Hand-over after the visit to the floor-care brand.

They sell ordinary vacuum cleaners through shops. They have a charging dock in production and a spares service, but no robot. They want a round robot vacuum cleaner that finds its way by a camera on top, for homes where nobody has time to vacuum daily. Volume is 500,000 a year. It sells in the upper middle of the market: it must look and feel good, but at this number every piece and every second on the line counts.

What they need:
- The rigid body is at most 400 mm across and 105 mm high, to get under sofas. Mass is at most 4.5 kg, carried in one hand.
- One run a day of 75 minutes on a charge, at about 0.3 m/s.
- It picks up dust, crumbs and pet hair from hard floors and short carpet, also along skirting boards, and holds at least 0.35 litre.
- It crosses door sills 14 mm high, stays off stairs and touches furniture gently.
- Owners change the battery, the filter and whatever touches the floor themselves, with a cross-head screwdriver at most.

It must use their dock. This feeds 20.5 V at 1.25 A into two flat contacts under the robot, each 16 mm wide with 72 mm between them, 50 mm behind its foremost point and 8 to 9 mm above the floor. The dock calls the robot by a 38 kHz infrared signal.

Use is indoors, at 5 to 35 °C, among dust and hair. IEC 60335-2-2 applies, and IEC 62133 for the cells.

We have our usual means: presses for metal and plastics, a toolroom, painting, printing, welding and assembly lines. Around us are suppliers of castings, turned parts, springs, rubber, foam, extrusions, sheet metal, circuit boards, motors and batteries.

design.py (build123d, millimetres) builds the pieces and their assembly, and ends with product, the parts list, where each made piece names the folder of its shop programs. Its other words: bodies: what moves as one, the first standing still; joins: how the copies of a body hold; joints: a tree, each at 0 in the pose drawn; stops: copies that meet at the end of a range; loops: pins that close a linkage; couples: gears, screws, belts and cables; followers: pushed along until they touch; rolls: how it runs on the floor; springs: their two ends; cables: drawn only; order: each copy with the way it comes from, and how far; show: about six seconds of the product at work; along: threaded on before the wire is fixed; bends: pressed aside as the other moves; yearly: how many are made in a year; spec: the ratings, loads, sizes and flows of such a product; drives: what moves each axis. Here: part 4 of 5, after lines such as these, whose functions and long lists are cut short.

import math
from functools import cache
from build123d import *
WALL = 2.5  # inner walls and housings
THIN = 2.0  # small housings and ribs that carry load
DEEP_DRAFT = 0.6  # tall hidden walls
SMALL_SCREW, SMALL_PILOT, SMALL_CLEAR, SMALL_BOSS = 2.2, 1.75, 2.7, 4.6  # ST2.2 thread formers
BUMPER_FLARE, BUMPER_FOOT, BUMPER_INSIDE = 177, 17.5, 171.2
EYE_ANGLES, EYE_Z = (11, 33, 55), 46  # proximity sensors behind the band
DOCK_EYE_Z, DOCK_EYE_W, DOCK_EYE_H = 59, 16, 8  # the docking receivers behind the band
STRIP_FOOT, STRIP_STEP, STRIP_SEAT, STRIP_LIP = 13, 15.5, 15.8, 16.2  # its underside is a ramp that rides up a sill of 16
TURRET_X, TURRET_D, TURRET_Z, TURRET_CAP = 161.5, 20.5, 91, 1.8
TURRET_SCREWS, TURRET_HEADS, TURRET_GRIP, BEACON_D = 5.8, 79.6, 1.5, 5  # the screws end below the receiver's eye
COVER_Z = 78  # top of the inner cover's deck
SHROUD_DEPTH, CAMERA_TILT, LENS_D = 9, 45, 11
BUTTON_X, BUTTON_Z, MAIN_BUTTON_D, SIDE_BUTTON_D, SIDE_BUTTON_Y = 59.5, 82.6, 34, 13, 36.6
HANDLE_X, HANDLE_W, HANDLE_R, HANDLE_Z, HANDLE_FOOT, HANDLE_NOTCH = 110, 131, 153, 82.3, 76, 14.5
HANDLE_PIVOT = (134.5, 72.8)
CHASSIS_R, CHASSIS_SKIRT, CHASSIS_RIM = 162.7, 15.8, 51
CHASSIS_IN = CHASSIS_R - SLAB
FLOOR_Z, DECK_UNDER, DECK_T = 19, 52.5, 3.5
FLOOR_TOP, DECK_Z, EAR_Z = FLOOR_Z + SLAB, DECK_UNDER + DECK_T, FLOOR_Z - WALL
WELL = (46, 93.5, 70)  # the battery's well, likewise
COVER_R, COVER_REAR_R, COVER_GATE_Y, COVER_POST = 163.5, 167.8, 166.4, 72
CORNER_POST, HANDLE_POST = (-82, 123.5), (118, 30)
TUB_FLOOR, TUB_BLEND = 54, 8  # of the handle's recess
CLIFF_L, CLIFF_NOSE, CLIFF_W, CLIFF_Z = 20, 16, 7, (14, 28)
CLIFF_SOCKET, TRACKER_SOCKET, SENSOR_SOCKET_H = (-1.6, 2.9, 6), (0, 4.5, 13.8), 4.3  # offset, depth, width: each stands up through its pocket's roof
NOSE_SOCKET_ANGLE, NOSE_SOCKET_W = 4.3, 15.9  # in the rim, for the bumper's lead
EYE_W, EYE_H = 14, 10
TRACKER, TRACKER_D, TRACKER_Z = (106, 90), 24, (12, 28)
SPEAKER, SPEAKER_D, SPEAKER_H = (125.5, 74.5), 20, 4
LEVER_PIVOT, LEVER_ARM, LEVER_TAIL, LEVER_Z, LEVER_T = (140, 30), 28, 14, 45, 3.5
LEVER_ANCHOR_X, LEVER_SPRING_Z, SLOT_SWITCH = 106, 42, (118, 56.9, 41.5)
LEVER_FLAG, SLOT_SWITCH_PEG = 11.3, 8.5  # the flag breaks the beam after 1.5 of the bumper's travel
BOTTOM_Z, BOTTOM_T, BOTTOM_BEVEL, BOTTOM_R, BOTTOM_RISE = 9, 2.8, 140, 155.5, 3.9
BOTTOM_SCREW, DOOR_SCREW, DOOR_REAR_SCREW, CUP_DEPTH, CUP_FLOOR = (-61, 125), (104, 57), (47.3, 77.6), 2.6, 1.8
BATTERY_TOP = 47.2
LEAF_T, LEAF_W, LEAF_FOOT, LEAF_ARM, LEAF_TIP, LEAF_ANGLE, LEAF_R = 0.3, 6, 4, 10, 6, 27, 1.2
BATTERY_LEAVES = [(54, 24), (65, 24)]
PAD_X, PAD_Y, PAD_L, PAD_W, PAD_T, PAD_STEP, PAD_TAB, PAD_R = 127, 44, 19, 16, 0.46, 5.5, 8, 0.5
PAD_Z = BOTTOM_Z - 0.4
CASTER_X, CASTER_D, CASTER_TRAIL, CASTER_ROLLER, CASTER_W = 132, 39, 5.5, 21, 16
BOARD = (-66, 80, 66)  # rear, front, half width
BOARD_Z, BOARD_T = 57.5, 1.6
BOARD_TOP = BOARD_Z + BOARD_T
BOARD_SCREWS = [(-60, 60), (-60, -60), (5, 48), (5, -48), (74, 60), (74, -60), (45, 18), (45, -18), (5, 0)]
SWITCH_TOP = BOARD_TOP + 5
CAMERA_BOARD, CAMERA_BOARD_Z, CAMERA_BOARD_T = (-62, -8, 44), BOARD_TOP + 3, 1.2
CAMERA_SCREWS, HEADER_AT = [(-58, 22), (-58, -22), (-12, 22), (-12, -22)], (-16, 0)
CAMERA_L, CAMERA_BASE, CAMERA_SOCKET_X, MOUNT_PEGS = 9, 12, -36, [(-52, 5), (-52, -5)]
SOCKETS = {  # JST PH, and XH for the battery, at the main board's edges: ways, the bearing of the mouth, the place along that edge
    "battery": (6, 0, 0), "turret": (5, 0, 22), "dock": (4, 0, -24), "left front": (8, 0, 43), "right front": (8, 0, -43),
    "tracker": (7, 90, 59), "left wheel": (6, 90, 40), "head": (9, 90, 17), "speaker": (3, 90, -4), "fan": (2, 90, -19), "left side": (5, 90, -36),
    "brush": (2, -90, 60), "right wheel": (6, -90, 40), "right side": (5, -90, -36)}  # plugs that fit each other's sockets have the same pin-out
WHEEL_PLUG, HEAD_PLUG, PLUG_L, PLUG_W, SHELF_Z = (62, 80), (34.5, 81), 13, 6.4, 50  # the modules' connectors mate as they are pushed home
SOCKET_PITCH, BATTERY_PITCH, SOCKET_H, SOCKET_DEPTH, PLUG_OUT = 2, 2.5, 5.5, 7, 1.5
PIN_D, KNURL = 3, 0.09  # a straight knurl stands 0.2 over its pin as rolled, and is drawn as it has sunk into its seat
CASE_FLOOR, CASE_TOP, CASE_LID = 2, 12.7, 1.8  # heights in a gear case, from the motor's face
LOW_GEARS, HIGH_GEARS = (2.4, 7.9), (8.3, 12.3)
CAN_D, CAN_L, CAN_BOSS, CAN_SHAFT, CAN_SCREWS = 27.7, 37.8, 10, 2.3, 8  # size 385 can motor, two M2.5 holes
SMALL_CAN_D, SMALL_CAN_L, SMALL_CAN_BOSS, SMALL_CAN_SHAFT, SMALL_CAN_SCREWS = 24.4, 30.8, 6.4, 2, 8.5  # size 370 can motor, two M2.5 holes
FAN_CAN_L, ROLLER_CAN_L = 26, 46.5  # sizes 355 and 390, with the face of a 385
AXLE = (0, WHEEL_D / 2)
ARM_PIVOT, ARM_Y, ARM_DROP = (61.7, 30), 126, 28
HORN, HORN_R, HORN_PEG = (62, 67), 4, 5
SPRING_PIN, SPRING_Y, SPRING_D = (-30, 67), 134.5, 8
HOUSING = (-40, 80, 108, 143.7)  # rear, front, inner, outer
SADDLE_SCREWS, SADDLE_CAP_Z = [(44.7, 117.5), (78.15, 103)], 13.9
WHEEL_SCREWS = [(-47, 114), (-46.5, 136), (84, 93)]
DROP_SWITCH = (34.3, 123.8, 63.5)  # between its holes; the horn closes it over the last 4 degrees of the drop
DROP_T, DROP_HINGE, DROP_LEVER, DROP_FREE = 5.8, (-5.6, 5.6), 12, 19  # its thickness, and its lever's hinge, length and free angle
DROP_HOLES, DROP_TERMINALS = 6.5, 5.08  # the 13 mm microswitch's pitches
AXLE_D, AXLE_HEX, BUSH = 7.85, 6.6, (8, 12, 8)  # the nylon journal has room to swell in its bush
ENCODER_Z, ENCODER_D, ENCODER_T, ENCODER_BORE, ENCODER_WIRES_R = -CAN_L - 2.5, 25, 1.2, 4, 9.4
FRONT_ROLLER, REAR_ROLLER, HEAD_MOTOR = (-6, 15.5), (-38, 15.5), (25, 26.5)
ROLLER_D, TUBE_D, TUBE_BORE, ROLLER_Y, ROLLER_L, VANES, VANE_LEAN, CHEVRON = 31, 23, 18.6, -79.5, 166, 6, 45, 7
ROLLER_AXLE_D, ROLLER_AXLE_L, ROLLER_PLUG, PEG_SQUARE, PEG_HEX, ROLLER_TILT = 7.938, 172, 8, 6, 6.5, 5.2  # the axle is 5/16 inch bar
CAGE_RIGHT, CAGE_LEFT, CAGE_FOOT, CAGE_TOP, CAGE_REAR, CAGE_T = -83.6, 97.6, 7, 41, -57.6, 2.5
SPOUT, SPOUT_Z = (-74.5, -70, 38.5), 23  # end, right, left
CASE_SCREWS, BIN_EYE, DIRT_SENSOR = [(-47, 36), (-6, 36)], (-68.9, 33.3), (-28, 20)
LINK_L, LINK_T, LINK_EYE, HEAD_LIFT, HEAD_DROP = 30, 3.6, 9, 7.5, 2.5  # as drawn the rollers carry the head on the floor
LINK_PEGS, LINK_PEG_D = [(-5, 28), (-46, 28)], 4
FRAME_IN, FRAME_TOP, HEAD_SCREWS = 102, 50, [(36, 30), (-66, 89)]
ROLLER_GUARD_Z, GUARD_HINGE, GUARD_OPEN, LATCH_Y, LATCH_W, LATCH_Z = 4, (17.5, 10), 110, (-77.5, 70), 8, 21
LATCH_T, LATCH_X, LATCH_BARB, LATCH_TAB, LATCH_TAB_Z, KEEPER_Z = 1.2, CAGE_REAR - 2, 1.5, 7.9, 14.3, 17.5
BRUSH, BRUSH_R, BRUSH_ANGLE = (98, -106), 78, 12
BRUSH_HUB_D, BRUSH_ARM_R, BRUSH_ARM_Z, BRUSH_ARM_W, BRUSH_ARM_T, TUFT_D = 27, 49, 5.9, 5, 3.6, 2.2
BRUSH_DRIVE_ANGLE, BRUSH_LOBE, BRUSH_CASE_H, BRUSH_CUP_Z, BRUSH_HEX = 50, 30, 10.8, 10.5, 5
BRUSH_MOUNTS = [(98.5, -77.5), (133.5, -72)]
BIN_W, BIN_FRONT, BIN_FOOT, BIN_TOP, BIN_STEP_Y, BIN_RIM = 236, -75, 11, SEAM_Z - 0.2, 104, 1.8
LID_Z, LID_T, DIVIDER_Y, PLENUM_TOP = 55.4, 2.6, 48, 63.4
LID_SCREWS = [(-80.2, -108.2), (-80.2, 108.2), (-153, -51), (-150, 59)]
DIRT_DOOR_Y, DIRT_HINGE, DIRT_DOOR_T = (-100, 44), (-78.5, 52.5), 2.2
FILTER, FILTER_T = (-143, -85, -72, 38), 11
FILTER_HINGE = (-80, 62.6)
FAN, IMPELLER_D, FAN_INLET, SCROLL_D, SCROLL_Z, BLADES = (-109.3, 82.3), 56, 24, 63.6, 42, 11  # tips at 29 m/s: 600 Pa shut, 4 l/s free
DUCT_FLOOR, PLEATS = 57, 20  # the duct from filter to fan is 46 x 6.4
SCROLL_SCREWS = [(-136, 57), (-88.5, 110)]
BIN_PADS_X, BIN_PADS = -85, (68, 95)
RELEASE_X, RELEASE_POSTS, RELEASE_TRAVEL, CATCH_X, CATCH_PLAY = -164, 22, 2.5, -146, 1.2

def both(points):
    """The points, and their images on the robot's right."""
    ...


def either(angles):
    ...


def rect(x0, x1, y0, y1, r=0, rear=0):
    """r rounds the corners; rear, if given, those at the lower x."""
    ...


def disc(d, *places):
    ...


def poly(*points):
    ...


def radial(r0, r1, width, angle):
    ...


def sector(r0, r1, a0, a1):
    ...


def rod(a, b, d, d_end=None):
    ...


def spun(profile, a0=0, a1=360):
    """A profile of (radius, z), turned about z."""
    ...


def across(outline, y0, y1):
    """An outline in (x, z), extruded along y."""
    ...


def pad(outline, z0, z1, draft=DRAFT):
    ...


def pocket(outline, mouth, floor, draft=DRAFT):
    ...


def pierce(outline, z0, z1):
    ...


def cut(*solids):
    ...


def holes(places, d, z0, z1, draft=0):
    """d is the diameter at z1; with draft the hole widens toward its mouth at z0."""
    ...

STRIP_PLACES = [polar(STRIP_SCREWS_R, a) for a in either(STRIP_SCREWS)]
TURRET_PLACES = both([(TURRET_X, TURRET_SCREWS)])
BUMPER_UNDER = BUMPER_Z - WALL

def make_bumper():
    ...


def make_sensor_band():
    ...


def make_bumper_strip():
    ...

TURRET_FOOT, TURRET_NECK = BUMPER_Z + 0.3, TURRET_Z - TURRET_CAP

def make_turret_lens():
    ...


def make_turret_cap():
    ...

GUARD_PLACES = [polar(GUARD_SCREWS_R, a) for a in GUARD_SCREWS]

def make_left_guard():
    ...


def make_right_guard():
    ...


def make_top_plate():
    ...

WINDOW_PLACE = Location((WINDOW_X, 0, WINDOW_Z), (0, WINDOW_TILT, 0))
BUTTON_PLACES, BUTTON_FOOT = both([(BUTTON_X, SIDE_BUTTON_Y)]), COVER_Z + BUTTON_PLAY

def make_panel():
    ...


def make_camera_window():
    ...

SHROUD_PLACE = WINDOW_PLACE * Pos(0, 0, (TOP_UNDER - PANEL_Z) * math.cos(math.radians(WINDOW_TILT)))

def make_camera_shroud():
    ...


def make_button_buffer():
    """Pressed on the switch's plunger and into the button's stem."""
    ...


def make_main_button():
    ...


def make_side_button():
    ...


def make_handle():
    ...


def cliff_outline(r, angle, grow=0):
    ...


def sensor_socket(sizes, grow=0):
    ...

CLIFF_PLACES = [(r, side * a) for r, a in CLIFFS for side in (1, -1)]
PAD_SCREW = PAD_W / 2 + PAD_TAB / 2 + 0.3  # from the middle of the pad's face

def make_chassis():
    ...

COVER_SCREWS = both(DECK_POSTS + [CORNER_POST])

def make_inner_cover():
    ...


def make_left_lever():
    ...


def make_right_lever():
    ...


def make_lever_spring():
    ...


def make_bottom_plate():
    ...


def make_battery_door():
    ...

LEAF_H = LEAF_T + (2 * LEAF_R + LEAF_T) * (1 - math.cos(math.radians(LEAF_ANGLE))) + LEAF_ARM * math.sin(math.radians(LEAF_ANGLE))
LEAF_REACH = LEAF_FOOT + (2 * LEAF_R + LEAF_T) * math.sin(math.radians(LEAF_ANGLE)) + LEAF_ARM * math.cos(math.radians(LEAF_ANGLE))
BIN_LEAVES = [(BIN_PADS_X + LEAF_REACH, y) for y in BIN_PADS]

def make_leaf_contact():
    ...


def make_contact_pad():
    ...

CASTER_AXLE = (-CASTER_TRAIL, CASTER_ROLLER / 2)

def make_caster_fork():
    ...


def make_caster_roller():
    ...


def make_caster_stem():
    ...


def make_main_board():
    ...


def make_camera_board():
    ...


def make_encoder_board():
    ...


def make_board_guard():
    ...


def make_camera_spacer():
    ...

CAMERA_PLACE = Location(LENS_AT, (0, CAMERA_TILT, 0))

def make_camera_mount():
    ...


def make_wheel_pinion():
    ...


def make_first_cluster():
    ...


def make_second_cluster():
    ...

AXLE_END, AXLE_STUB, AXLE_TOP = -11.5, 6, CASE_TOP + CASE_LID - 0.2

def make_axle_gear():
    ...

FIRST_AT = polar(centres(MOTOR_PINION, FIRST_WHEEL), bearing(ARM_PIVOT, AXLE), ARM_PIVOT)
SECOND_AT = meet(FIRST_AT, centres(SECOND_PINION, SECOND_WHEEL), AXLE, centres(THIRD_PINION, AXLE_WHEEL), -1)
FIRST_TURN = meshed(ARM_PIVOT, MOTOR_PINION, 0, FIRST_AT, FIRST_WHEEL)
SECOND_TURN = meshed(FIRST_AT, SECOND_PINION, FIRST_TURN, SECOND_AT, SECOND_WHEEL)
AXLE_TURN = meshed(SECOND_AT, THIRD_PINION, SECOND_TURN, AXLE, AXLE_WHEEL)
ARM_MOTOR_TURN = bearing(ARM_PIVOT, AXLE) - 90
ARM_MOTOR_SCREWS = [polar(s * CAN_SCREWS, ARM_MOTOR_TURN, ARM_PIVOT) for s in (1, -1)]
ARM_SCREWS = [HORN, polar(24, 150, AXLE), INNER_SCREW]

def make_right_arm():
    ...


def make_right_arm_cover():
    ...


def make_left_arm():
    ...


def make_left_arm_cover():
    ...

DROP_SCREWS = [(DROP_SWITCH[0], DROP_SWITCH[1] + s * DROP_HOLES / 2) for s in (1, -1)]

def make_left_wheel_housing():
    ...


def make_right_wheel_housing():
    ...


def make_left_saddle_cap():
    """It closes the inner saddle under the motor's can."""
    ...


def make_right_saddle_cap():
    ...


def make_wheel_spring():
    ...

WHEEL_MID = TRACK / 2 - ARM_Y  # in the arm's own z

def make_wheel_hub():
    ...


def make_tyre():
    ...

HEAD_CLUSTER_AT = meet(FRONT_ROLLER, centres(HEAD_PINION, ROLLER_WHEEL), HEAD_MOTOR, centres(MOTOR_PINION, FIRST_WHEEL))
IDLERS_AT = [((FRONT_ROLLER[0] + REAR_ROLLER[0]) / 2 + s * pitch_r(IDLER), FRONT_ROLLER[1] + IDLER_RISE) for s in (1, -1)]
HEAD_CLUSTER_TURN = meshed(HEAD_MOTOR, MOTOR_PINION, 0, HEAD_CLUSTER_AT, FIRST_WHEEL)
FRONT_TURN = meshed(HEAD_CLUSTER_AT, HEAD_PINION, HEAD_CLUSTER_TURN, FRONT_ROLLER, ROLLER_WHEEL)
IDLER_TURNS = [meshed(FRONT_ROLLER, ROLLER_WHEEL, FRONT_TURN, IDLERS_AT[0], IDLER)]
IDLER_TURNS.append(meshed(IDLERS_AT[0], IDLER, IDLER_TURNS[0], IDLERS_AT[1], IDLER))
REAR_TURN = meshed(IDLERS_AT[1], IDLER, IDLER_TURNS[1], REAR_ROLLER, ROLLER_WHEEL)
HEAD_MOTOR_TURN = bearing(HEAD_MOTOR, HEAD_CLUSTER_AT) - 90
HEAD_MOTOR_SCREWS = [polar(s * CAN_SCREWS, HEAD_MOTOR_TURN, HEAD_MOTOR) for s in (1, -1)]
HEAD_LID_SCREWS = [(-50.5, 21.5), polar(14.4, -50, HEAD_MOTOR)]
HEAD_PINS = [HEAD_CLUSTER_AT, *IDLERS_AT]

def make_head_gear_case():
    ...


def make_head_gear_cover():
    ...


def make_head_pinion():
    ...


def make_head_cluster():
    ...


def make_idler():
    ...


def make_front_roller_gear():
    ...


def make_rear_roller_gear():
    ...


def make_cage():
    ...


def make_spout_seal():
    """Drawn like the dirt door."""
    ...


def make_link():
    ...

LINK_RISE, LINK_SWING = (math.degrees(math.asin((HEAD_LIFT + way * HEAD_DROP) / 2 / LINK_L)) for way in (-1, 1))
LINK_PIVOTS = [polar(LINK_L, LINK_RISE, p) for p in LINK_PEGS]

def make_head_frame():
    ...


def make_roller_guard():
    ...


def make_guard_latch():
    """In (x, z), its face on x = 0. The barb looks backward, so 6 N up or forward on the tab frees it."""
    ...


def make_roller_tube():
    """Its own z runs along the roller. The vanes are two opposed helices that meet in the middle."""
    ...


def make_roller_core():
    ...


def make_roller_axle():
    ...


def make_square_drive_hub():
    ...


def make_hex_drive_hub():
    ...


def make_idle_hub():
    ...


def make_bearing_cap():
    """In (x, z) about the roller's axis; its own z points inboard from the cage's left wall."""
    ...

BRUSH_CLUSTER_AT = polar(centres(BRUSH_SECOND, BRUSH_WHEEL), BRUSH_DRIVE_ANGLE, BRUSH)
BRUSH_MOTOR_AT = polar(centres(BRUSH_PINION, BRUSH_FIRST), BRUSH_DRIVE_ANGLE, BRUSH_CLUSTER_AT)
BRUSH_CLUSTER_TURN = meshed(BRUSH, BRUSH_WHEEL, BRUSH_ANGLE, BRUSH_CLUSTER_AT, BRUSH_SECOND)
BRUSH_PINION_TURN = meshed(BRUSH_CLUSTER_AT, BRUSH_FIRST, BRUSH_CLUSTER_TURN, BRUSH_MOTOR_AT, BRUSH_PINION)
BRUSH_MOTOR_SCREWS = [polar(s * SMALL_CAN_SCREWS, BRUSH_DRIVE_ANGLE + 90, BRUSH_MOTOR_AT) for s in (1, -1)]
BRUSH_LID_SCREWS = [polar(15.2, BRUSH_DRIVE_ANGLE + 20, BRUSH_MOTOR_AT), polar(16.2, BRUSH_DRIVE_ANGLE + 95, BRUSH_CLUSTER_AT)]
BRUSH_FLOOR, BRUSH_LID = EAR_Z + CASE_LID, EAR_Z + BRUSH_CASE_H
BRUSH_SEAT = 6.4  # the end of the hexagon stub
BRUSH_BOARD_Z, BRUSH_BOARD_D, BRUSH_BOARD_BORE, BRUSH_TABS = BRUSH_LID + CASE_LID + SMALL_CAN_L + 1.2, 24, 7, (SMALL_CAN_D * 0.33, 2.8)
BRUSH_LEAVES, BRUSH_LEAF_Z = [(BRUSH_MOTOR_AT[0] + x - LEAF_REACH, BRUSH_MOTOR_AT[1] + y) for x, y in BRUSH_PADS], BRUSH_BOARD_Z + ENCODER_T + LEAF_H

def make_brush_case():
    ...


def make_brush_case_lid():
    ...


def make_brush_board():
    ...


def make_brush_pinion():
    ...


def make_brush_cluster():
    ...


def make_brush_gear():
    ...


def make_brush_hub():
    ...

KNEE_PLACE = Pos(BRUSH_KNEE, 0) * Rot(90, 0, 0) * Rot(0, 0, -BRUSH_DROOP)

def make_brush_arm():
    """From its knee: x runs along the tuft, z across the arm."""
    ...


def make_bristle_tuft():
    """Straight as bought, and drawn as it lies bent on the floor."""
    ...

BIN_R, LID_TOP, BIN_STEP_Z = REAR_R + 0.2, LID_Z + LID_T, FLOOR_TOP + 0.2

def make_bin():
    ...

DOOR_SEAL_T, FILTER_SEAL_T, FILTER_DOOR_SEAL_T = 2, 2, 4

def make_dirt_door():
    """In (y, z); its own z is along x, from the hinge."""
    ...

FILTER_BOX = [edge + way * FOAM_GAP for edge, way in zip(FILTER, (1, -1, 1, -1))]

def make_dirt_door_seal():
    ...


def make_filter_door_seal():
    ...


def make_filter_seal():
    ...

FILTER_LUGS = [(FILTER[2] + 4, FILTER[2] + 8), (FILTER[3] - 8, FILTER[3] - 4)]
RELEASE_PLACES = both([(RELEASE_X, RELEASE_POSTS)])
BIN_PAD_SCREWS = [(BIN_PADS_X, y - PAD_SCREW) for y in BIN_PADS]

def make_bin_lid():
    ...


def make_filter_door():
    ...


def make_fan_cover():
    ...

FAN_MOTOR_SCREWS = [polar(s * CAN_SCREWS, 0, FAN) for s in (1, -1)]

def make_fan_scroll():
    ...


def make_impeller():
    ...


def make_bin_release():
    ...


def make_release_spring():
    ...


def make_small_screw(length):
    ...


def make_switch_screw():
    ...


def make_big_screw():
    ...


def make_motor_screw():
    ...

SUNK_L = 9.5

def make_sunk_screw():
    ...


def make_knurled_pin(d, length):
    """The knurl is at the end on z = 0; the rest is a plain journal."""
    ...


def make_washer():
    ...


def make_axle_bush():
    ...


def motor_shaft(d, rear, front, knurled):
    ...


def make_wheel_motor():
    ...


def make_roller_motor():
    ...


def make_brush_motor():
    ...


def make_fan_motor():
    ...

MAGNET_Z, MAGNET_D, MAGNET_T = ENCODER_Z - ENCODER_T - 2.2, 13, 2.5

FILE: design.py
def make_wheel_motor_shaft():
    return motor_shaft(CAN_SHAFT, MAGNET_Z - MAGNET_T, LOW_GEARS[1], 4.5)


def make_roller_motor_shaft():
    return motor_shaft(CAN_SHAFT, -ROLLER_CAN_L, 12, 4.5)


def make_brush_motor_shaft():
    return motor_shaft(SMALL_CAN_SHAFT, -SMALL_CAN_L, 6, 3.5)


def make_fan_motor_shaft():
    return motor_shaft(CAN_SHAFT, -FAN_CAN_L, 12, 6.5)


def make_encoder_magnet():
    with BuildPart() as magnet:
        pad(disc(MAGNET_D) - disc(CAN_SHAFT - 0.04), MAGNET_Z, MAGNET_Z - MAGNET_T, 0)
    return magnet.part


def make_battery_pack():
    rear, front, half = WELL
    with BuildPart() as pack:
        pad(rect(rear + 0.6, front - 0.6, 0.6 - half, half - 0.6, 3), BOTTOM_Z + BOTTOM_T, BATTERY_TOP, 0)
        pad([rect(x - 4, x + 4, y - math.copysign(LEAF_REACH, y) - 4, y - math.copysign(LEAF_REACH, y) + 4) for x, y in both(BATTERY_LEAVES)], BATTERY_TOP, DECK_UNDER - LEAF_H, 0)  # contacts
        pierce([rect(rear + 14, front - 14, s * (half - 5), s * half) for s in (1, -1)], BOTTOM_Z, BOTTOM_Z + 10)  # finger room
    return pack.part


def make_cliff_sensor():
    with BuildPart() as sensor:
        pad(cliff_outline(0, 0, 0.02), FLOOR_Z, CLIFF_Z[1], DEEP_DRAFT)
        pad(cliff_outline(0, 0, -0.1), FLOOR_Z, CHASSIS_SKIRT + 0.1, 0)
        pad(radial(0.1 - CLIFF_W / 2, CLIFF_W / 2 - 0.1, CLIFF_NOSE, 0), FLOOR_Z, CLIFF_Z[0], 0)
        holes(both([(0, CLIFF_NOSE / 4)]), 5, CLIFF_Z[0], CLIFF_Z[0] + 2)  # emitter and detector
        pad(sensor_socket(CLIFF_SOCKET), CLIFF_Z[1], CLIFF_Z[1] + SENSOR_SOCKET_H, 0)
    return sensor.part


def make_proximity_sensor():
    low, spread = CHASSIS_RIM - EYE_H, 3.2
    with BuildPart() as sensor:
        pad(rect(CHASSIS_R - 4, CHASSIS_R + 1, 0.3 - EYE_W / 2, EYE_W / 2 - 0.3), low, CHASSIS_RIM - 0.2, 0)
        pad([sector(CHASSIS_R - 0.2, CHASSIS_R + 1.5, -spread, spread), sector(CHASSIS_R - 6, CHASSIS_IN + 0.15, -spread, spread)], low, CHASSIS_RIM - 0.2, 0)
        add([rod((CHASSIS_R + 1, s * 3.5, EYE_Z), (CHASSIS_R + 3.5, s * 3.5, EYE_Z), 5, 4) for s in (1, -1)])  # emitter and detector
    return sensor.part


def make_floor_tracker():
    with BuildPart() as tracker:
        pad(disc(TRACKER_D + 0.04), FLOOR_Z, TRACKER_Z[1], DEEP_DRAFT)
        pad(disc(TRACKER_D - 0.2), FLOOR_Z, TRACKER_Z[0] + 2.8, 0)
        pad(disc(TRACKER_D - 4), FLOOR_Z, TRACKER_Z[0], 0)
        pocket(disc(TRACKER_D - 6), TRACKER_Z[0], TRACKER_Z[0] + 4, 35)
        pad(sensor_socket(TRACKER_SOCKET), TRACKER_Z[1], TRACKER_Z[1] + SENSOR_SOCKET_H, 0)
    return tracker.part


def make_beacon_receiver():
    with BuildPart() as receiver:
        add(spun([(0, BUMPER_UNDER), (BEACON_D / 2, BUMPER_UNDER), (BEACON_D / 2, TURRET_FOOT + 2.4), (1.2, TURRET_FOOT + 3.8), (0, TURRET_FOOT + 3.8)]))
    return receiver.part


DOCK_EYE_X = (BUMPER_INSIDE - 3.5, BUMPER_INSIDE + 1.8)


def make_dock_receivers():
    """Two receivers at the ends of two tunnels: the wall between them tells left from right."""
    (back, face), half, high = DOCK_EYE_X, DOCK_EYE_W / 2 - 0.04, DOCK_EYE_H / 2 - 0.04
    with BuildPart() as pair:
        pad(rect(back, face, -half, half), DOCK_EYE_Z - high, DOCK_EYE_Z + high, 0)
        cut(*[rod((back + 2, y, DOCK_EYE_Z), (face, y, DOCK_EYE_Z), 5) for y in either((3.5,))])
    return pair.part


def make_nose_socket():
    """With its plug; two flanges hold it in the rim's notch, under the inner cover's skirt."""
    low, top, half, spread = LEVER_Z - 1, CHASSIS_RIM - 0.2, NOSE_SOCKET_W / 2, 3.3
    with BuildPart() as socket:
        pad(rect(CHASSIS_R - 9, CHASSIS_R + 0.5, -half, half), low, top, 0)
        pad([sector(CHASSIS_R - 0.2, CHASSIS_R + 1, -spread, spread), sector(CHASSIS_R - 4.5, CHASSIS_IN + 0.15, -spread, spread)], low, top, 0)
        pad(rect(CHASSIS_R, CHASSIS_R + 2, 1 - half, half - 1), low + 1, top - 1, 0)
    return socket.part


def make_slot_switch():
    with BuildPart() as switch:
        pad(rect(-3.5, 11.5, -5.5, 5.5, 0, 2) - disc(SMALL_CLEAR) - disc(2.1, (SLOT_SWITCH_PEG, 0)), 0, 2, 0)
        pad([rect(6, 11.5, s * 2, s * 5.5) for s in (1, -1)], 2, 8, 0)
    return switch.part


def make_drop_switch():
    x, y = DROP_HINGE
    with BuildPart() as case:
        pad(rect(-6.4, 6.4, -1.5, 5, 0.4) - disc(2.1, (-DROP_HOLES / 2, 0), (DROP_HOLES / 2, 0)), 0, DROP_T, 0)
        pad([rect(t - 0.25, t + 0.25, -5, -1.5) for t in either((0, DROP_TERMINALS))], 2.3, 3.5, 0)  # terminals
        for z0, z1 in ((0, 0.85), (DROP_T - 0.85, DROP_T)):
            pad(rect(x - 0.8, x + 0.8, 4, y + 0.7) - disc(0.66, DROP_HINGE), z0, z1, 0)
    return case.part


def make_drop_switch_lever():
    with BuildPart() as lever:
        pad(disc(1, DROP_HINGE) + radial(0, DROP_LEVER, 0.3, DROP_FREE).moved(Pos(*DROP_HINGE)), 0.9, DROP_T - 0.9, 0)
        pad(disc(0.6, DROP_HINGE), 0.1, DROP_T - 0.1, 0)
    return lever.part


def make_tact_switch():
    with BuildPart() as body:
        pad(rect(-3, 3, -3, 3), 0, 3.5, 0)
        pad([rect(-4.5, 4.5, y - 0.35, y + 0.35) for y in either((2.25,))], 0, 0.3, 0)  # terminals
        holes([(0, 0)], 3.7, 3.5, 2.2)
    return body.part


def make_tact_switch_plunger():
    with BuildPart() as plunger:
        pad(disc(3.5), 2.7, 5, 0)
        chamfer(plunger.edges().group_by(Axis.Z)[-1], 0.15)
    return plunger.part


def make_speaker():
    r = SPEAKER_D / 2
    with BuildPart() as speaker:
        add(spun([(0, 0.9), (3.6, 1.4), (r - 2.4, 0.5), (r - 1.6, 0.5), (r - 1.6, 0), (r, 0), (r, 1), (r - 2, 1), (7.6, 2.5), (5, 2.5), (5, SPEAKER_H), (0, SPEAKER_H)]))
    return speaker.part


def make_camera():
    with BuildPart() as camera:
        pad(rect(-CAMERA_BASE / 2, CAMERA_BASE / 2, -CAMERA_BASE / 2, CAMERA_BASE / 2), -CAMERA_L, 2.5 - CAMERA_L, 0)
        add(spun([(0, 2.5 - CAMERA_L), (LENS_D / 2, 2.5 - CAMERA_L), (LENS_D / 2, -0.5), (LENS_D / 2 - 0.5, 0), (3.6, 0), (2.4, -1), (0, -0.5)]))
    return camera.part


def make_dirt_sensor():
    with BuildPart() as sensor:
        pad(disc(20), 0, 0.3, 0)
        pad(disc(14), 0.3, 0.6, 0)
    return sensor.part


def make_bin_sensor():
    with BuildPart() as sensor:
        pad(rect(-3.5, 3.5, -4, 4, 0.6), 0, 3.5, 0)
        pad(rect(-3.5, 3.5, -1.48, 1.48), 0, -THIN, 0)
    return sensor.part


def make_filter():
    x0, x1, y0, y1 = FILTER_BOX
    with BuildPart() as element:
        pad(rect(*FILTER_BOX) - rect(*[edge + way * 2.2 for edge, way in zip(FILTER_BOX, (1, -1, 1, -1))]), LID_TOP - FILTER_T, LID_TOP, 0)
        x, y = (x0 + x1) / 2, (y0 + y1) / 2
        pad(rect(x0 + 1, x1 - 1, y - 1.5, y + 1.5), LID_TOP - 2, LID_TOP, 0)  # cross bar
        pad(rect(x - 0.6, x + 0.6, y - 10, y + 10), LID_TOP - 0.3, LID_TOP + 4.9, 0)  # pull tab, with finger room on both sides
        folds = [(x0 + 1.8 + (x1 - x0 - 3.6) * k / (2 * PLEATS), LID_TOP - 1.5 - (FILTER_T - 2.5) * (k % 2)) for k in range(2 * PLEATS + 1)]
        add(across(poly(*folds, *[(x, z + 0.9) for x, z in folds[::-1]]), y0 + 1.8, y1 - 1.8))
    return element.part


def make_socket(ways, pitch=SOCKET_PITCH):
    """With its plug; the mouth looks along +x from the board's edge."""
    half = (ways - 1) * pitch / 2
    with BuildPart() as socket:
        pad(rect(-SOCKET_DEPTH, -1, -half - 1.5 * pitch, half + 1.5 * pitch), 0, SOCKET_H, 0)
        pad(rect(-1, PLUG_OUT, -half - 0.95 * pitch, half + 0.95 * pitch), 0.6, SOCKET_H - 0.4, 0)
        pad([rect(-SOCKET_DEPTH - 2.6, -SOCKET_DEPTH, k * pitch - half - 0.25, k * pitch - half + 0.25) for k in range(ways)], 0, 0.5, 0)
    return socket.part


def snap_in_housing(face, way, panel):
    """A flange on one face of a panel, and a body with two barbed arms that passes through it."""
    half, z = PLUG_L / 2, lambda depth: face + way * depth
    pad(rect(-half - 1.5, half + 1.5, -PLUG_W / 2 - 1, PLUG_W / 2 + 1), face, z(-1), 0)
    pad(rect(1.6 - half, half - 1.6, -PLUG_W / 2, PLUG_W / 2), face, z(panel + 2), 0)
    arm = [(-0.8, 0), (0, 0), (0, panel + 0.05), (0.6, panel + 0.05), (0.6, panel + 0.4), (-0.2, panel + 2), (-0.8, panel + 2)]
    add([across(poly(*[(s * (half + out), z(depth)) for out, depth in arm]), -2, 2) for s in (1, -1)])


def make_module_socket():
    with BuildPart() as socket:
        snap_in_housing(DECK_UNDER, 1, DECK_T)
        pierce(rect(-4.3, 4.3, -2.2, 2.2), SHELF_Z, DECK_Z + 0.5)
    return socket.part


def make_module_plug():
    with BuildPart() as plug_half:
        snap_in_housing(SHELF_Z, -1, WALL)
        pad(rect(-4.15, 4.15, -2.05, 2.05), SHELF_Z + 1, DECK_Z, 0)
        chamfer(plug_half.edges().group_by(Axis.Z)[-1], 0.9)
    return plug_half.part


def make_board_connector():
    with BuildPart() as connector:
        pad(rect(-1.9, 1.9, -2.4, 2.4), 0, CAMERA_BOARD_Z - BOARD_TOP, 0)
    return connector.part


# ================================================================ placing
SIDES = (1, -1)  # of a pair, the first copy is the left one
FLIP = Rot(180, 0, 0)


def downward(places, z):
    return [Pos(x, y, z) for x, y in places]


def upward(places, z):
    return [Pos(x, y, z) * FLIP for x, y in places]


def outward(side, y, at=(0, 0), turn=0):
    """For a piece drawn in (x, z), whose own z points to that side from y out."""
    return Plane((0, side * y, 0), x_dir=(1, 0, 0), z_dir=(0, side, 0)).location * Pos(at[0], -side * at[1]) * Rot(0, 0, -side * turn)


def on_arms(at=(0, 0), z=0, turn=0):
    return [outward(side, ARM_Y + z, at, turn) for side in SIDES]


def on_head(at=(0, 0), z=0, turn=0):
    return outward(-1, z - CAGE_RIGHT, at, turn)


def on_rollers(y):
    return [outward(-1, -y, at, turn) for at, turn in ((FRONT_ROLLER, FRONT_TURN), (REAR_ROLLER, REAR_TURN))]


def on_brush(at, z=0, turn=0):
    return Pos(*at, z) * Rot(0, 0, turn)


def socket_place(name):
    _, way, along = SOCKETS[name]
    return Pos(*((along, math.copysign(BOARD[2], way)) if way else (BOARD[1], along)), BOARD_TOP) * Rot(0, 0, way)


def sockets(ways):
    return [socket_place(name) for name in SOCKETS if SOCKETS[name][0] == ways and name != "battery"]


def along_minus_x(x, y, z):
    return Plane((x, y, z), z_dir=(-1, 0, 0)).location


SWITCH_PLACES = [(BUTTON_X, 0)] + BUTTON_PLACES
LID_FACE = CASE_TOP + CASE_LID
LINK_Y, CAP_Y, ROLLER_END = FRAME_IN - 0.2 - LINK_T, CAGE_LEFT - THIN - 0.4, ROLLER_Y + ROLLER_L
BRUSH_MOTOR_PLACE = on_brush(BRUSH_MOTOR_AT, BRUSH_LID + CASE_LID, BRUSH_DRIVE_ANGLE + 90) * FLIP
BRUSH_ARM_PLACES = [on_brush(BRUSH, BRUSH_ARM_Z, BRUSH_ANGLE + a) for a in (0, 120, 240)]
DROP_PLACES = [Pos(DROP_SWITCH[0], side * DROP_SWITCH[1], DROP_SWITCH[2]) * Rot(0, 0, -90) * Rot(0, 90 + 90 * side, 0) * Pos(0, 0, -DROP_T / 2) for side in SIDES]
LEVER_SPRING_X, WHEEL_SPRING_X = LEVER_PIVOT[0] - 1.6, HORN[0] - HORN_PEG / 2 - 0.1
MODULE_PLACES = downward(both([WHEEL_PLUG]), 0) + [Pos(*HEAD_PLUG) * Rot(0, 0, 90)]
DOOR_PLACE = Plane.YZ.offset(DIRT_HINGE[0]).location

if __name__ == "__main__":
    screw_4, screw_6, screw_8, big_screw, motor_screw, sunk_screw = make_small_screw(4.5), make_small_screw(6.5), make_small_screw(8), make_big_screw(), make_motor_screw(), make_sunk_screw()
    gear_pin, leaf, contact = make_knurled_pin(PIN_D, 14), make_leaf_contact(), make_contact_pad()

    def each(piece, places):
        return [place * piece for place in places]

    assembly = Compound(children=[
        Location() * make_chassis(),  # Chassis-1
        *each(make_cliff_sensor(), [Rot(0, 0, a) * Pos(r, 0) for r, a in CLIFF_PLACES]),  # Cliff sensor
        *each(make_proximity_sensor(), [Rot(0, 0, side * a) for a in EYE_ANGLES for side in SIDES]),  # Proximity sensor
        Pos(*TRACKER) * make_floor_tracker(),  # Floor tracker-1
        Pos(*SPEAKER, FLOOR_TOP) * make_speaker(),  # Speaker-1
        Rot(0, 0, NOSE_SOCKET_ANGLE) * make_nose_socket(),  # Bumper socket-1
        *each(make_module_socket(), MODULE_PLACES),  # Module socket
        Pos(*LEVER_PIVOT, LEVER_Z) * make_left_lever(),  # Left lever-1
        Pos(LEVER_PIVOT[0], -LEVER_PIVOT[1], LEVER_Z) * make_right_lever(),  # Right lever-1
        *each(make_lever_spring(), [along_minus_x(LEVER_SPRING_X, side * (LEVER_PIVOT[1] - LEVER_TAIL), LEVER_SPRING_Z) for side in SIDES]),  # Lever spring
        *each(make_slot_switch(), downward(both([SLOT_SWITCH[:2]]), SLOT_SWITCH[2])),  # Bumper switch
        *each(screw_6, downward(both([SLOT_SWITCH[:2]]), SLOT_SWITCH[2] + 2)),  # Switch screw
        *each(contact, [Pos(PAD_X, side * PAD_Y, PAD_Z) * Rot(0, 0, -90 * side) for side in SIDES]),  # Charging pad
        *each(screw_6, upward(both([(PAD_X, PAD_Y - PAD_SCREW)]), PAD_Z + PAD_STEP)),  # Pad screw
        *each(leaf, [Pos(x, y, DECK_UNDER) * Rot(0, 0, -math.copysign(90, y)) * FLIP for x, y in both(BATTERY_LEAVES)]),  # Battery contact
        *each(screw_4, upward(both(BATTERY_LEAVES), DECK_UNDER - LEAF_T)),  # Battery contact screw
        # boards
        Pos(0, 0, BOARD_Z) * make_main_board(),  # Main board-1
        *each(make_tact_switch(), downward(SWITCH_PLACES, BOARD_TOP)),  # Button switch
        *each(make_tact_switch_plunger(), downward(SWITCH_PLACES, BOARD_TOP)),  # Button switch plunger
        *each(make_socket(2), sockets(2)),  # Two-way socket
        socket_place("battery") * make_socket(SOCKETS["battery"][0], BATTERY_PITCH),  # Battery socket-1
        socket_place("speaker") * make_socket(3),  # Three-way socket-1
        socket_place("dock") * make_socket(4),  # Four-way socket-1
        *each(make_socket(5), sockets(5)),  # Five-way socket
        *each(make_socket(6), sockets(6)),  # Six-way socket
        socket_place("tracker") * make_socket(7),  # Seven-way socket-1
        *each(make_socket(8), sockets(8)),  # Eight-way socket
        socket_place("head") * make_socket(9),  # Nine-way socket-1
        Pos(*HEADER_AT, BOARD_TOP) * make_board_connector(),  # Board connector-1
        Location() * make_camera_spacer(),  # Camera spacer-1
        Pos(0, 0, CAMERA_BOARD_Z) * make_camera_board(),  # Camera board-1
        *each(make_small_screw(11), downward(CAMERA_SCREWS, CAMERA_BOARD_Z + CAMERA_BOARD_T)),  # Camera board screw
        Location() * make_camera_mount(),  # Camera mount-1
        CAMERA_PLACE * make_camera(),  # Camera-1
        Location() * make_board_guard(),  # Board guard-1
        *each(screw_8, downward(BOARD_SCREWS, BOARD_TOP + 1.4)),  # Board screw
        # top
        Location() * make_inner_cover(),  # Inner cover-1
        *each(screw_6, downward(COVER_SCREWS, COVER_POST + THIN) + downward(both([HANDLE_POST]), TUB_FLOOR)),  # Cover screw
        *each(leaf, [Pos(*p, BIN_TOP + LEAF_H) * Rot(0, 0, 180) * FLIP for p in BIN_LEAVES]),  # Fan contact
        *each(screw_6, upward(BIN_LEAVES, BIN_TOP + LEAF_H - LEAF_T)),  # Fan contact screw
        *each(leaf, upward(BRUSH_LEAVES, BRUSH_LEAF_Z)),  # Brush contact
        *each(screw_6, upward(BRUSH_LEAVES, BRUSH_LEAF_Z - LEAF_T)),  # Brush contact screw
        Location() * make_left_guard(),  # Left guard-1
        Location() * make_right_guard(),  # Right guard-1
        *each(screw_6, upward(both(GUARD_PLACES), COVER_Z - THIN)),  # Guard screw
        Location() * make_handle(),  # Handle-1
        *each(make_knurled_pin(PIN_D, 12), [outward(side, HANDLE_W / 2 - 8.5, HANDLE_PIVOT) for side in SIDES]),  # Handle pin
        Pos(BUTTON_X, 0) * make_main_button(),  # Main button-1
        *each(make_side_button(), downward(BUTTON_PLACES, 0)),  # Side button
        *each(make_button_buffer(), downward(SWITCH_PLACES, SWITCH_TOP)),  # Button buffer
        Location() * make_panel(),  # Panel-1
        WINDOW_PLACE * make_camera_window(),  # Camera window-1
        SHROUD_PLACE * make_camera_shroud(),  # Camera shroud-1
        Location() * make_top_plate(),  # Top plate-1
        # bumper
        Location() * make_bumper(),  # Bumper-1
        Location() * make_sensor_band(),  # Sensor band-1
        Location() * make_bumper_strip(),  # Bumper strip-1
        *each(sunk_screw, upward(STRIP_PLACES, STRIP_SEAT)),  # Strip screw
        Pos(TURRET_X, 0) * make_beacon_receiver(),  # Beacon receiver-1
        Location() * make_dock_receivers(),  # Docking receiver pair-1
        Pos(TURRET_X, 0) * make_turret_lens(),  # Turret lens-1
        Pos(TURRET_X, 0) * make_turret_cap(),  # Turret cap-1
        *each(screw_6, upward(TURRET_PLACES, TURRET_HEADS)),  # Turret screw
        # wheel modules
        Location() * make_left_wheel_housing(),  # Left wheel housing-1
        Location() * make_right_wheel_housing(),  # Right wheel housing-1
        *each(big_screw, upward(both(WHEEL_SCREWS), EAR_Z)),  # Wheel module screw
        Location() * make_left_saddle_cap(),  # Left saddle cap-1
        Location() * make_right_saddle_cap(),  # Right saddle cap-1
        *each(screw_8, upward(both(SADDLE_SCREWS), SADDLE_CAP_Z)),  # Saddle cap screw
        *each(make_drop_switch(), DROP_PLACES),  # Wheel-drop switch
        *each(make_drop_switch_lever(), DROP_PLACES),  # Wheel-drop switch lever
        *each(make_switch_screw(), upward(both(DROP_SCREWS), DROP_SWITCH[2] - DROP_T / 2)),  # Wheel-drop switch screw
        *each(make_module_plug(), MODULE_PLACES[:2]),  # Wheel module plug
        on_arms()[0] * make_left_arm(),  # Left arm-1
        on_arms()[1] * make_right_arm(),  # Right arm-1
        on_arms()[0] * make_left_arm_cover(),  # Left arm cover-1
        on_arms()[1] * make_right_arm_cover(),  # Right arm cover-1
        *each(sunk_screw, [place for p in ARM_SCREWS for place in on_arms(p, LID_FACE)]),  # Arm screw
        *each(make_knurled_pin(4, 8), on_arms(ARM_PIVOT, HOUSING[3] - ARM_Y - 8.2)),  # Arm pivot pin
        *each(make_axle_bush(), on_arms(AXLE, CASE_FLOOR - BUSH[2])),  # Axle bush
        *each(gear_pin, on_arms(FIRST_AT) + on_arms(SECOND_AT)),  # Arm gear pin
        *each(make_wheel_motor(), on_arms(ARM_PIVOT, 0, ARM_MOTOR_TURN)),  # Wheel motor
        *each(make_wheel_motor_shaft(), on_arms(ARM_PIVOT)),  # Wheel motor shaft
        *each(motor_screw, [place for p in ARM_MOTOR_SCREWS for place in on_arms(p, CASE_FLOOR)]),  # Wheel motor screw
        *each(make_encoder_board(), [outward(side, ARM_Y + ENCODER_Z, ARM_PIVOT, ARM_MOTOR_TURN + 90 - 90 * side) * FLIP for side in SIDES]),  # Encoder board
        *each(make_encoder_magnet(), on_arms(ARM_PIVOT)),  # Encoder magnet
        *each(make_wheel_pinion(), on_arms(ARM_PIVOT)),  # Wheel pinion
        *each(make_first_cluster(), on_arms(FIRST_AT, 0, FIRST_TURN)),  # First cluster gear
        *each(make_second_cluster(), on_arms(SECOND_AT, 0, SECOND_TURN)),  # Second cluster gear
        *each(make_axle_gear(), on_arms(AXLE, 0, AXLE_TURN)),  # Axle gear
        *each(make_wheel_hub(), on_arms(AXLE, WHEEL_MID, AXLE_TURN)),  # Wheel hub
        *each(make_tyre(), on_arms(AXLE, WHEEL_MID, AXLE_TURN)),  # Tyre
        *each(big_screw, [place * FLIP for place in on_arms(AXLE, AXLE_END - 2)]),  # Wheel screw
        *each(make_wheel_spring(), [along_minus_x(WHEEL_SPRING_X, side * SPRING_Y, HORN[1]) for side in SIDES]),  # Wheel spring
        *each(make_knurled_pin(PIN_D, 16), [outward(side, HOUSING[3] - 16.5, SPRING_PIN) for side in SIDES]),  # Spring anchor pin
        # caster
        Pos(CASTER_X, 0) * make_caster_stem(),  # Caster stem-1
        Pos(CASTER_X, 0) * make_caster_fork(),  # Caster fork-1
        Pos(CASTER_X, 0) * outward(1, 0, CASTER_AXLE) * make_caster_roller(),  # Caster roller-1
        Pos(CASTER_X, 0) * outward(1, -10.5, CASTER_AXLE) * make_knurled_pin(PIN_D, 22),  # Caster axle-1
        # cleaning head
        Location() * make_head_frame(),  # Head frame-1
        MODULE_PLACES[2] * make_module_plug(),  # Head module plug-1
        *each(big_screw, upward(both(HEAD_SCREWS), EAR_Z)),  # Head screw
        *each(make_link(), [outward(side, LINK_Y, p, LINK_RISE) for p in LINK_PEGS for side in SIDES]),  # Head link
        *each(make_knurled_pin(PIN_D, 6), [outward(side, LINK_Y + 0.1, p) for p in LINK_PIVOTS for side in SIDES]),  # Link pin
        Location() * make_cage(),  # Roller cage-1
        Pos(*DIRT_SENSOR, CAGE_TOP) * make_dirt_sensor(),  # Dirt sensor-1
        *each(make_bin_sensor(), [outward(1, SPOUT[2], BIN_EYE), outward(-1, -SPOUT[1], BIN_EYE)]),  # Bin-full sensor
        on_head() * make_head_gear_case(),  # Head gear case-1

        *each(screw_6, [on_head(p, CASE_FLOOR) for p in CASE_SCREWS]),  # Gear case screw
        on_head() * make_head_gear_cover(),  # Head gear cover-1
        *each(sunk_screw, [on_head(p, LID_FACE) for p in HEAD_LID_SCREWS]),  # Gear cover screw
        *each(gear_pin, [on_head(p) for p in HEAD_PINS]),  # Head gear pin
        on_head(HEAD_MOTOR, 0, HEAD_MOTOR_TURN) * make_roller_motor(),  # Roller motor-1
        on_head(HEAD_MOTOR) * make_roller_motor_shaft(),  # Roller motor shaft-1
        *each(motor_screw, [on_head(p, CASE_FLOOR) for p in HEAD_MOTOR_SCREWS]),  # Roller motor screw
        on_head(HEAD_MOTOR) * make_head_pinion(),  # Head pinion-1
        on_head(HEAD_CLUSTER_AT, 0, HEAD_CLUSTER_TURN) * make_head_cluster(),  # Head cluster gear-1
        *each(make_idler(), [on_head(p, 0, turn) for p, turn in zip(IDLERS_AT, IDLER_TURNS)]),  # Idler gear
        on_head(FRONT_ROLLER, 0, FRONT_TURN) * make_front_roller_gear(),  # Front roller gear-1
        on_head(REAR_ROLLER, 0, REAR_TURN) * make_rear_roller_gear(),  # Rear roller gear-1
        *each(make_roller_tube(), [place * turned for place, turned in zip(on_rollers(ROLLER_Y + ROLLER_L / 2), (Location(), FLIP))]),  # Roller tube
        *each(make_roller_core(), on_rollers(ROLLER_Y + ROLLER_L / 2)),  # Roller core
        *each(make_roller_axle(), on_rollers(ROLLER_Y + 1.5 + ROLLER_AXLE_L)),  # Roller axle
        on_rollers(ROLLER_Y)[0] * make_square_drive_hub(),  # Square drive hub-1
        on_rollers(ROLLER_Y)[1] * make_hex_drive_hub(),  # Hexagon drive hub-1
        *each(make_idle_hub(), [place * FLIP for place in on_rollers(ROLLER_END)]),  # Idle hub
        *each(make_bearing_cap(), [outward(-1, -CAP_Y, p) for p in (FRONT_ROLLER, REAR_ROLLER)]),  # Bearing cap
        Location() * make_roller_guard(),  # Roller guard-1
        *each(make_knurled_pin(2, 6), [outward(1, CAGE_LEFT - 6.1, GUARD_HINGE), outward(-1, -CAGE_RIGHT - 6.1, GUARD_HINGE)]),  # Roller guard pin
        *each(make_guard_latch(), [outward(-1, -y - LATCH_W / 2, (LATCH_X, 0)) for y in LATCH_Y]),  # Guard latch
        # side brush
        Location() * make_brush_case(),  # Brush gear case-1
        *each(big_screw, upward(BRUSH_MOUNTS, EAR_Z)),  # Brush module screw
        Location() * make_brush_case_lid(),  # Brush gear case lid-1
        *each(screw_8, downward(BRUSH_LID_SCREWS, BRUSH_LID + CASE_LID)),  # Brush lid screw
        BRUSH_MOTOR_PLACE * make_brush_motor(),  # Brush motor-1
        BRUSH_MOTOR_PLACE * make_brush_motor_shaft(),  # Brush motor shaft-1
        on_brush(BRUSH_MOTOR_AT, BRUSH_BOARD_Z) * make_brush_board(),  # Brush board-1
        *each(motor_screw, upward(BRUSH_MOTOR_SCREWS, BRUSH_LID)),  # Brush motor screw
        on_brush(BRUSH_MOTOR_AT, 0, BRUSH_PINION_TURN) * make_brush_pinion(),  # Brush pinion-1
        on_brush(BRUSH_CLUSTER_AT, EAR_Z) * make_knurled_pin(2, 12),  # Brush gear pin-1
        on_brush(BRUSH_CLUSTER_AT, 0, BRUSH_CLUSTER_TURN) * make_brush_cluster(),  # Brush cluster gear-1
        on_brush(BRUSH, 0, BRUSH_ANGLE) * make_brush_gear(),  # Brush gear-1
        on_brush(BRUSH, 0, BRUSH_ANGLE) * make_brush_hub(),  # Brush hub-1
        *each(make_brush_arm(), [place * KNEE_PLACE for place in BRUSH_ARM_PLACES]),  # Brush arm
        *each(make_bristle_tuft(), BRUSH_ARM_PLACES),  # Bristle tuft
        Pos(*BRUSH, BRUSH_SEAT - 1.6) * FLIP * screw_8,  # Brush screw-1
        # underside
        Location() * make_bottom_plate(),  # Bottom plate-1
        Location() * make_battery_pack(),  # Battery pack-1
        Location() * make_battery_door(),  # Battery door-1
        *each(big_screw, upward(both([BOTTOM_SCREW, DOOR_SCREW, DOOR_REAR_SCREW]), BOTTOM_Z + CUP_DEPTH)),  # Bottom screw
        # bin
        Location() * make_bin(),  # Bin-1
        DOOR_PLACE * make_dirt_door(),  # Dirt door-1
        DOOR_PLACE * Pos(0, 0, -DOOR_SEAL_T / 2) * make_dirt_door_seal(),  # Dirt door seal-1
        DOOR_PLACE * make_spout_seal(),  # Spout seal-1
        Location() * make_bin_lid(),  # Bin lid-1
        *each(screw_8, downward(LID_SCREWS, LID_TOP)),  # Bin lid screw
        Location() * make_filter(),  # Filter-1
        Pos(0, 0, DUCT_FLOOR - FILTER_SEAL_T - 0.5) * make_filter_seal(),  # Filter seal-1
        Location() * make_filter_door(),  # Filter door-1
        Pos(0, 0, PLENUM_TOP - FILTER_DOOR_SEAL_T) * make_filter_door_seal(),  # Filter door seal-1
        *each(make_knurled_pin(2, 8), [outward(-1, -FILTER_LUGS[1][1], FILTER_HINGE), outward(1, FILTER_LUGS[0][0], FILTER_HINGE)]),  # Filter door pin
        Location() * make_fan_cover(),  # Fan cover-1
        Location() * make_fan_scroll(),  # Fan scroll-1
        *each(screw_8, upward(SCROLL_SCREWS, SCROLL_Z)),  # Scroll screw
        Pos(*FAN, SCROLL_Z) * make_fan_motor(),  # Fan motor-1
        Pos(*FAN, SCROLL_Z) * make_fan_motor_shaft(),  # Fan motor shaft-1
        *each(motor_screw, downward(FAN_MOTOR_SCREWS, SCROLL_Z + THIN)),  # Fan motor screw
        Pos(*FAN) * make_impeller(),  # Impeller-1
        *each(contact, [Pos(BIN_PADS_X, y, BIN_TOP) * Rot(0, 0, -90) * FLIP for y in BIN_PADS]),  # Bin contact pad
        *each(screw_4, downward(BIN_PAD_SCREWS, BIN_TOP - PAD_STEP)),  # Bin pad screw
        Location() * make_bin_release(),  # Bin release-1
        Pos(RELEASE_X, 0, LID_TOP) * make_release_spring(),  # Release spring-1
        *each(make_washer(), upward(RELEASE_PLACES, LID_Z)),  # Release washer
        *each(screw_8, upward(RELEASE_PLACES, LID_Z - 0.5)),  # Release screw
    ])


# ================================================================ product
def copies(name, *numbers):
    return [f"{name}-{k}" for k in numbers]


def every(name, count):
    return copies(name, *range(1, count + 1))


def one(*names):
    return [f"{name}-1" for name in names]


def made(folder, material, finish, **more):
    return {"folder": folder, "material": material, "finish": finish, **more}


def bought(name, material, finish, grams, **more):
    return {"bought": name, "material": material, "finish": finish, "grams": grams, **more}


def motor(name, grams, screws):
    tapped = [{"male": False, "d": 2.5, "pitch": 0.45, "from": [s * screws, 0, 0], "to": [s * screws, 0, -3]} for s in (1, -1)]
    return bought(name, "steel", "zinc steel", grams, threads=tapped)


CHARCOAL, BLACK, GLOSS, YELLOW, RED, WHITE = "#35363a plastic", "#1d1d1f plastic", "#101012 plastic", "#e3c21a plastic", "#5a1420 plastic", "#ecebe4 plastic"
POM = "acetal (POM)"
WHEEL_MOTOR = "brushed DC motor 385, 12 V, 9500 rpm, 0.05 N m stall, knurled shaft, rear shaft for an encoder"
ROLLER_MOTOR = "brushed DC motor 390, 14.4 V, 10000 rpm, 0.08 N m stall, knurled shaft"
BRUSH_MOTOR = "brushed DC motor 370, 12 V, 5000 rpm, 0.018 N m stall, knurled shaft"
FAN_MOTOR = "brushed DC motor 355, 14.4 V, 12000 rpm, 8 W, knurled shaft"
TACT = "tactile switch 6 x 6 x 5, surface mount, 1.6 N"
MICROSWITCH = "snap-action lever microswitch 13 mm, 1 A, 0.8 N"
SUNK = bought("countersunk tapping screw ISO 7050 ST2.2x9.5", "steel", "zinc steel", 0.25, threads=[{"male": True, "d": SMALL_SCREW, "pitch": -0.8, "from": [0, 0, -1.1], "to": [0, 0, -SUNK_L]}])
STANDARD = {
    "TAPPING 2.2x4.5": ["Battery contact screw", "Bin pad screw"],
    "TAPPING 2.2x6.5": ["Switch screw", "Pad screw", "Cover screw", "Guard screw", "Turret screw", "Gear case screw", "Fan contact screw", "Brush contact screw"],
    "TAPPING 2.2x8": ["Board screw", "Saddle cap screw", "Brush lid screw", "Brush screw", "Bin lid screw", "Scroll screw", "Release screw"],
    "TAPPING 2.2x11": ["Camera board screw"],
    "TAPPING 2.9x13": ["Wheel module screw", "Wheel screw", "Head screw", "Brush module screw", "Bottom screw"],
    "ISO7045 M2.5x4": ["Wheel motor screw", "Roller motor screw", "Brush motor screw", "Fan motor screw"],  # with a nylon locking patch
    "TAPPING 2x10": ["Wheel-drop switch screw"],
    "ISO7089 M2.5": ["Release washer"]}
KNURLED_PINS = {"Roller guard pin": (2, 6), "Filter door pin": (2, 8), "Brush gear pin": (2, 12), "Link pin": (PIN_D, 6), "Handle pin": (PIN_D, 12), "Arm gear pin": (PIN_D, 14),
                "Head gear pin": (PIN_D, 14), "Spring anchor pin": (PIN_D, 16), "Caster axle": (PIN_D, 22), "Arm pivot pin": (4, 8)}

PIECES = {
    "Chassis": made("chassis", "PC-ABS V0", BLACK),
    "Inner cover": made("inner_cover", "PC-ABS V0", BLACK),
    "Top plate": made("top_plate", "PC", "#d6d6d4 paint"),
    "Panel": made("panel", "PC", GLOSS),  # tinted: the lights show through it
    "Camera window": made("camera_window", "PC", "clear"),
    "Camera shroud": made("camera_shroud", "ABS", "#4a4a4e plastic"),
    "Main button": made("main_button", "PC", "#d9d6c8 paint"),  # translucent; its symbol is lasered out of the lacquer
    "Side button": made("side_button", "PC", "#4b525c plastic"),  # tinted
    "Button buffer": made("button_buffer", "TPE", "grey rubber"),
    "Handle": made("handle", "PC-ABS", "#2c2d31 plastic"),
    "Left guard": made("left_guard", "PC-ABS", CHARCOAL),
    "Right guard": made("right_guard", "PC-ABS", CHARCOAL),
    "Bumper": made("bumper", "PC-ABS", CHARCOAL),
    "Sensor band": made("sensor_band", "PC", GLOSS, flexible=True),  # dyed black, clear to infrared
    "Bumper strip": made("bumper_strip", "PC-ABS", CHARCOAL),
    "Turret lens": made("turret_lens", "PC", "clear"),
    "Turret cap": made("turret_cap", "PC", GLOSS),
    "Left lever": made("left_lever", POM, BLACK),
    "Right lever": made("right_lever", POM, BLACK),
    "Lever spring": made("lever_spring", "spring steel", "steel"),
    "Bottom plate": made("bottom_plate", "PC-ABS V0", CHARCOAL),
    "Battery door": made("battery_door", "PC-ABS V0", CHARCOAL),
    "Charging pad": made("contact_pad", "brass C260", "nickel"),
    "Bin contact pad": made("contact_pad", "brass C260", "nickel"),
    "Battery contact": made("leaf_contact", "phosphor bronze", "nickel", flexible=True),
    "Fan contact": made("leaf_contact", "phosphor bronze", "nickel", flexible=True),
    "Brush contact": made("leaf_contact", "phosphor bronze", "nickel", flexible=True),
    "Brush board": made("brush_board", "FR4", "green"),
    "Main board": made("main_board", "FR4", "green"),
    "Camera board": made("camera_board", "FR4", "green"),
    "Encoder board": made("encoder_board", "FR4", "green"),
    "Board guard": made("board_guard", "PC", "clear"),
    "Camera spacer": made("camera_spacer", "ABS", BLACK),
    "Camera mount": made("camera_mount", "ABS", BLACK),
    "Left wheel housing": made("left_wheel_housing", "PC-ABS", CHARCOAL),
    "Right wheel housing": made("right_wheel_housing", "PC-ABS", CHARCOAL),
    "Left saddle cap": made("left_saddle_cap", POM, CHARCOAL),
    "Right saddle cap": made("right_saddle_cap", POM, CHARCOAL),
    "Left arm": made("left_arm", POM, CHARCOAL),
    "Right arm": made("right_arm", POM, CHARCOAL),
    "Left arm cover": made("left_arm_cover", POM, CHARCOAL),
    "Right arm cover": made("right_arm_cover", POM, CHARCOAL),
    "Wheel pinion": made("wheel_pinion", POM, WHITE),
    "First cluster gear": made("first_cluster", "PA6", WHITE),
    "Second cluster gear": made("second_cluster", POM, WHITE),
    "Axle gear": made("axle_gear", "PA6", WHITE),
    "Wheel hub": made("wheel_hub", "PC-ABS", CHARCOAL),
    "Tyre": made("tyre", "TPE", "black rubber"),
    "Wheel spring": made("wheel_spring", "spring steel", "steel"),
    "Caster stem": made("caster_stem", "cold-heading steel C10C", "zinc steel"),
    "Caster fork": made("caster_fork", POM, BLACK),
    "Caster roller": made("caster_roller", POM, WHITE),
    "Head frame": made("head_frame", "PC-ABS", CHARCOAL),
    "Head link": made("link", POM, BLACK),
    "Roller cage": made("cage", "PC-ABS", CHARCOAL),
    "Spout seal": made("spout_seal", "rubber EPDM", "black rubber"),
    "Head gear case": made("head_gear_case", POM, CHARCOAL),
    "Head gear cover": made("head_gear_cover", POM, CHARCOAL),
    "Head pinion": made("head_pinion", POM, WHITE),
    "Head cluster gear": made("head_cluster", "PA6", WHITE),
    "Idler gear": made("idler", POM, WHITE),
    "Front roller gear": made("front_roller_gear", "PA6", WHITE),
    "Rear roller gear": made("rear_roller_gear", "PA6", WHITE),
    "Roller tube": made("roller_tube", "TPE", "#55565a rubber"),
    "Roller core": made("roller_core", "foam", "grey foam"),
    "Roller axle": made("roller_axle", "stainless steel 304", "steel"),
    "Square drive hub": made("square_drive_hub", POM, YELLOW),
    "Hexagon drive hub": made("hex_drive_hub", POM, YELLOW),
    "Idle hub": made("idle_hub", POM, YELLOW),
    "Bearing cap": made("bearing_cap", POM, YELLOW),
    "Roller guard": made("roller_guard", POM, RED),
    "Guard latch": made("guard_latch", POM, YELLOW, flexible=True),
    "Brush gear case": made("brush_case", POM, CHARCOAL),
    "Brush gear case lid": made("brush_case_lid", POM, CHARCOAL),
    "Brush pinion": made("brush_pinion", POM, WHITE),
    "Brush cluster gear": made("brush_cluster", "PA6", WHITE),
    "Brush gear": made("brush_gear", "PA6", WHITE),
    "Brush hub": made("brush_hub", POM, YELLOW),
    "Brush arm": made("brush_arm", "TPU", "#ecebe4 rubber"),
    "Bin": made("bin", "PC-ABS", CHARCOAL),
    "Dirt door": made("dirt_door", "PC-ABS", CHARCOAL),
    "Bin lid": made("bin_lid", "PC-ABS", CHARCOAL),
    "Filter door": made("filter_door", "PC", RED),
    "Dirt door seal": made("dirt_door_seal", "foam", "dark grey foam"),
    "Filter seal": made("filter_seal", "foam", "dark grey foam"),
    "Filter door seal": made("filter_door_seal", "foam", "dark grey foam"),
    "Fan cover": made("fan_cover", "PC-ABS", CHARCOAL),
    "Fan scroll": made("fan_scroll", "PC-ABS", BLACK),
    "Impeller": made("impeller", POM, BLACK),
    "Bin release": made("bin_release", "PC-ABS", CHARCOAL),
    "Release spring": made("release_spring", "spring steel", "steel"),
    **{name: {"bought": size} for size, names in STANDARD.items() for name in names},
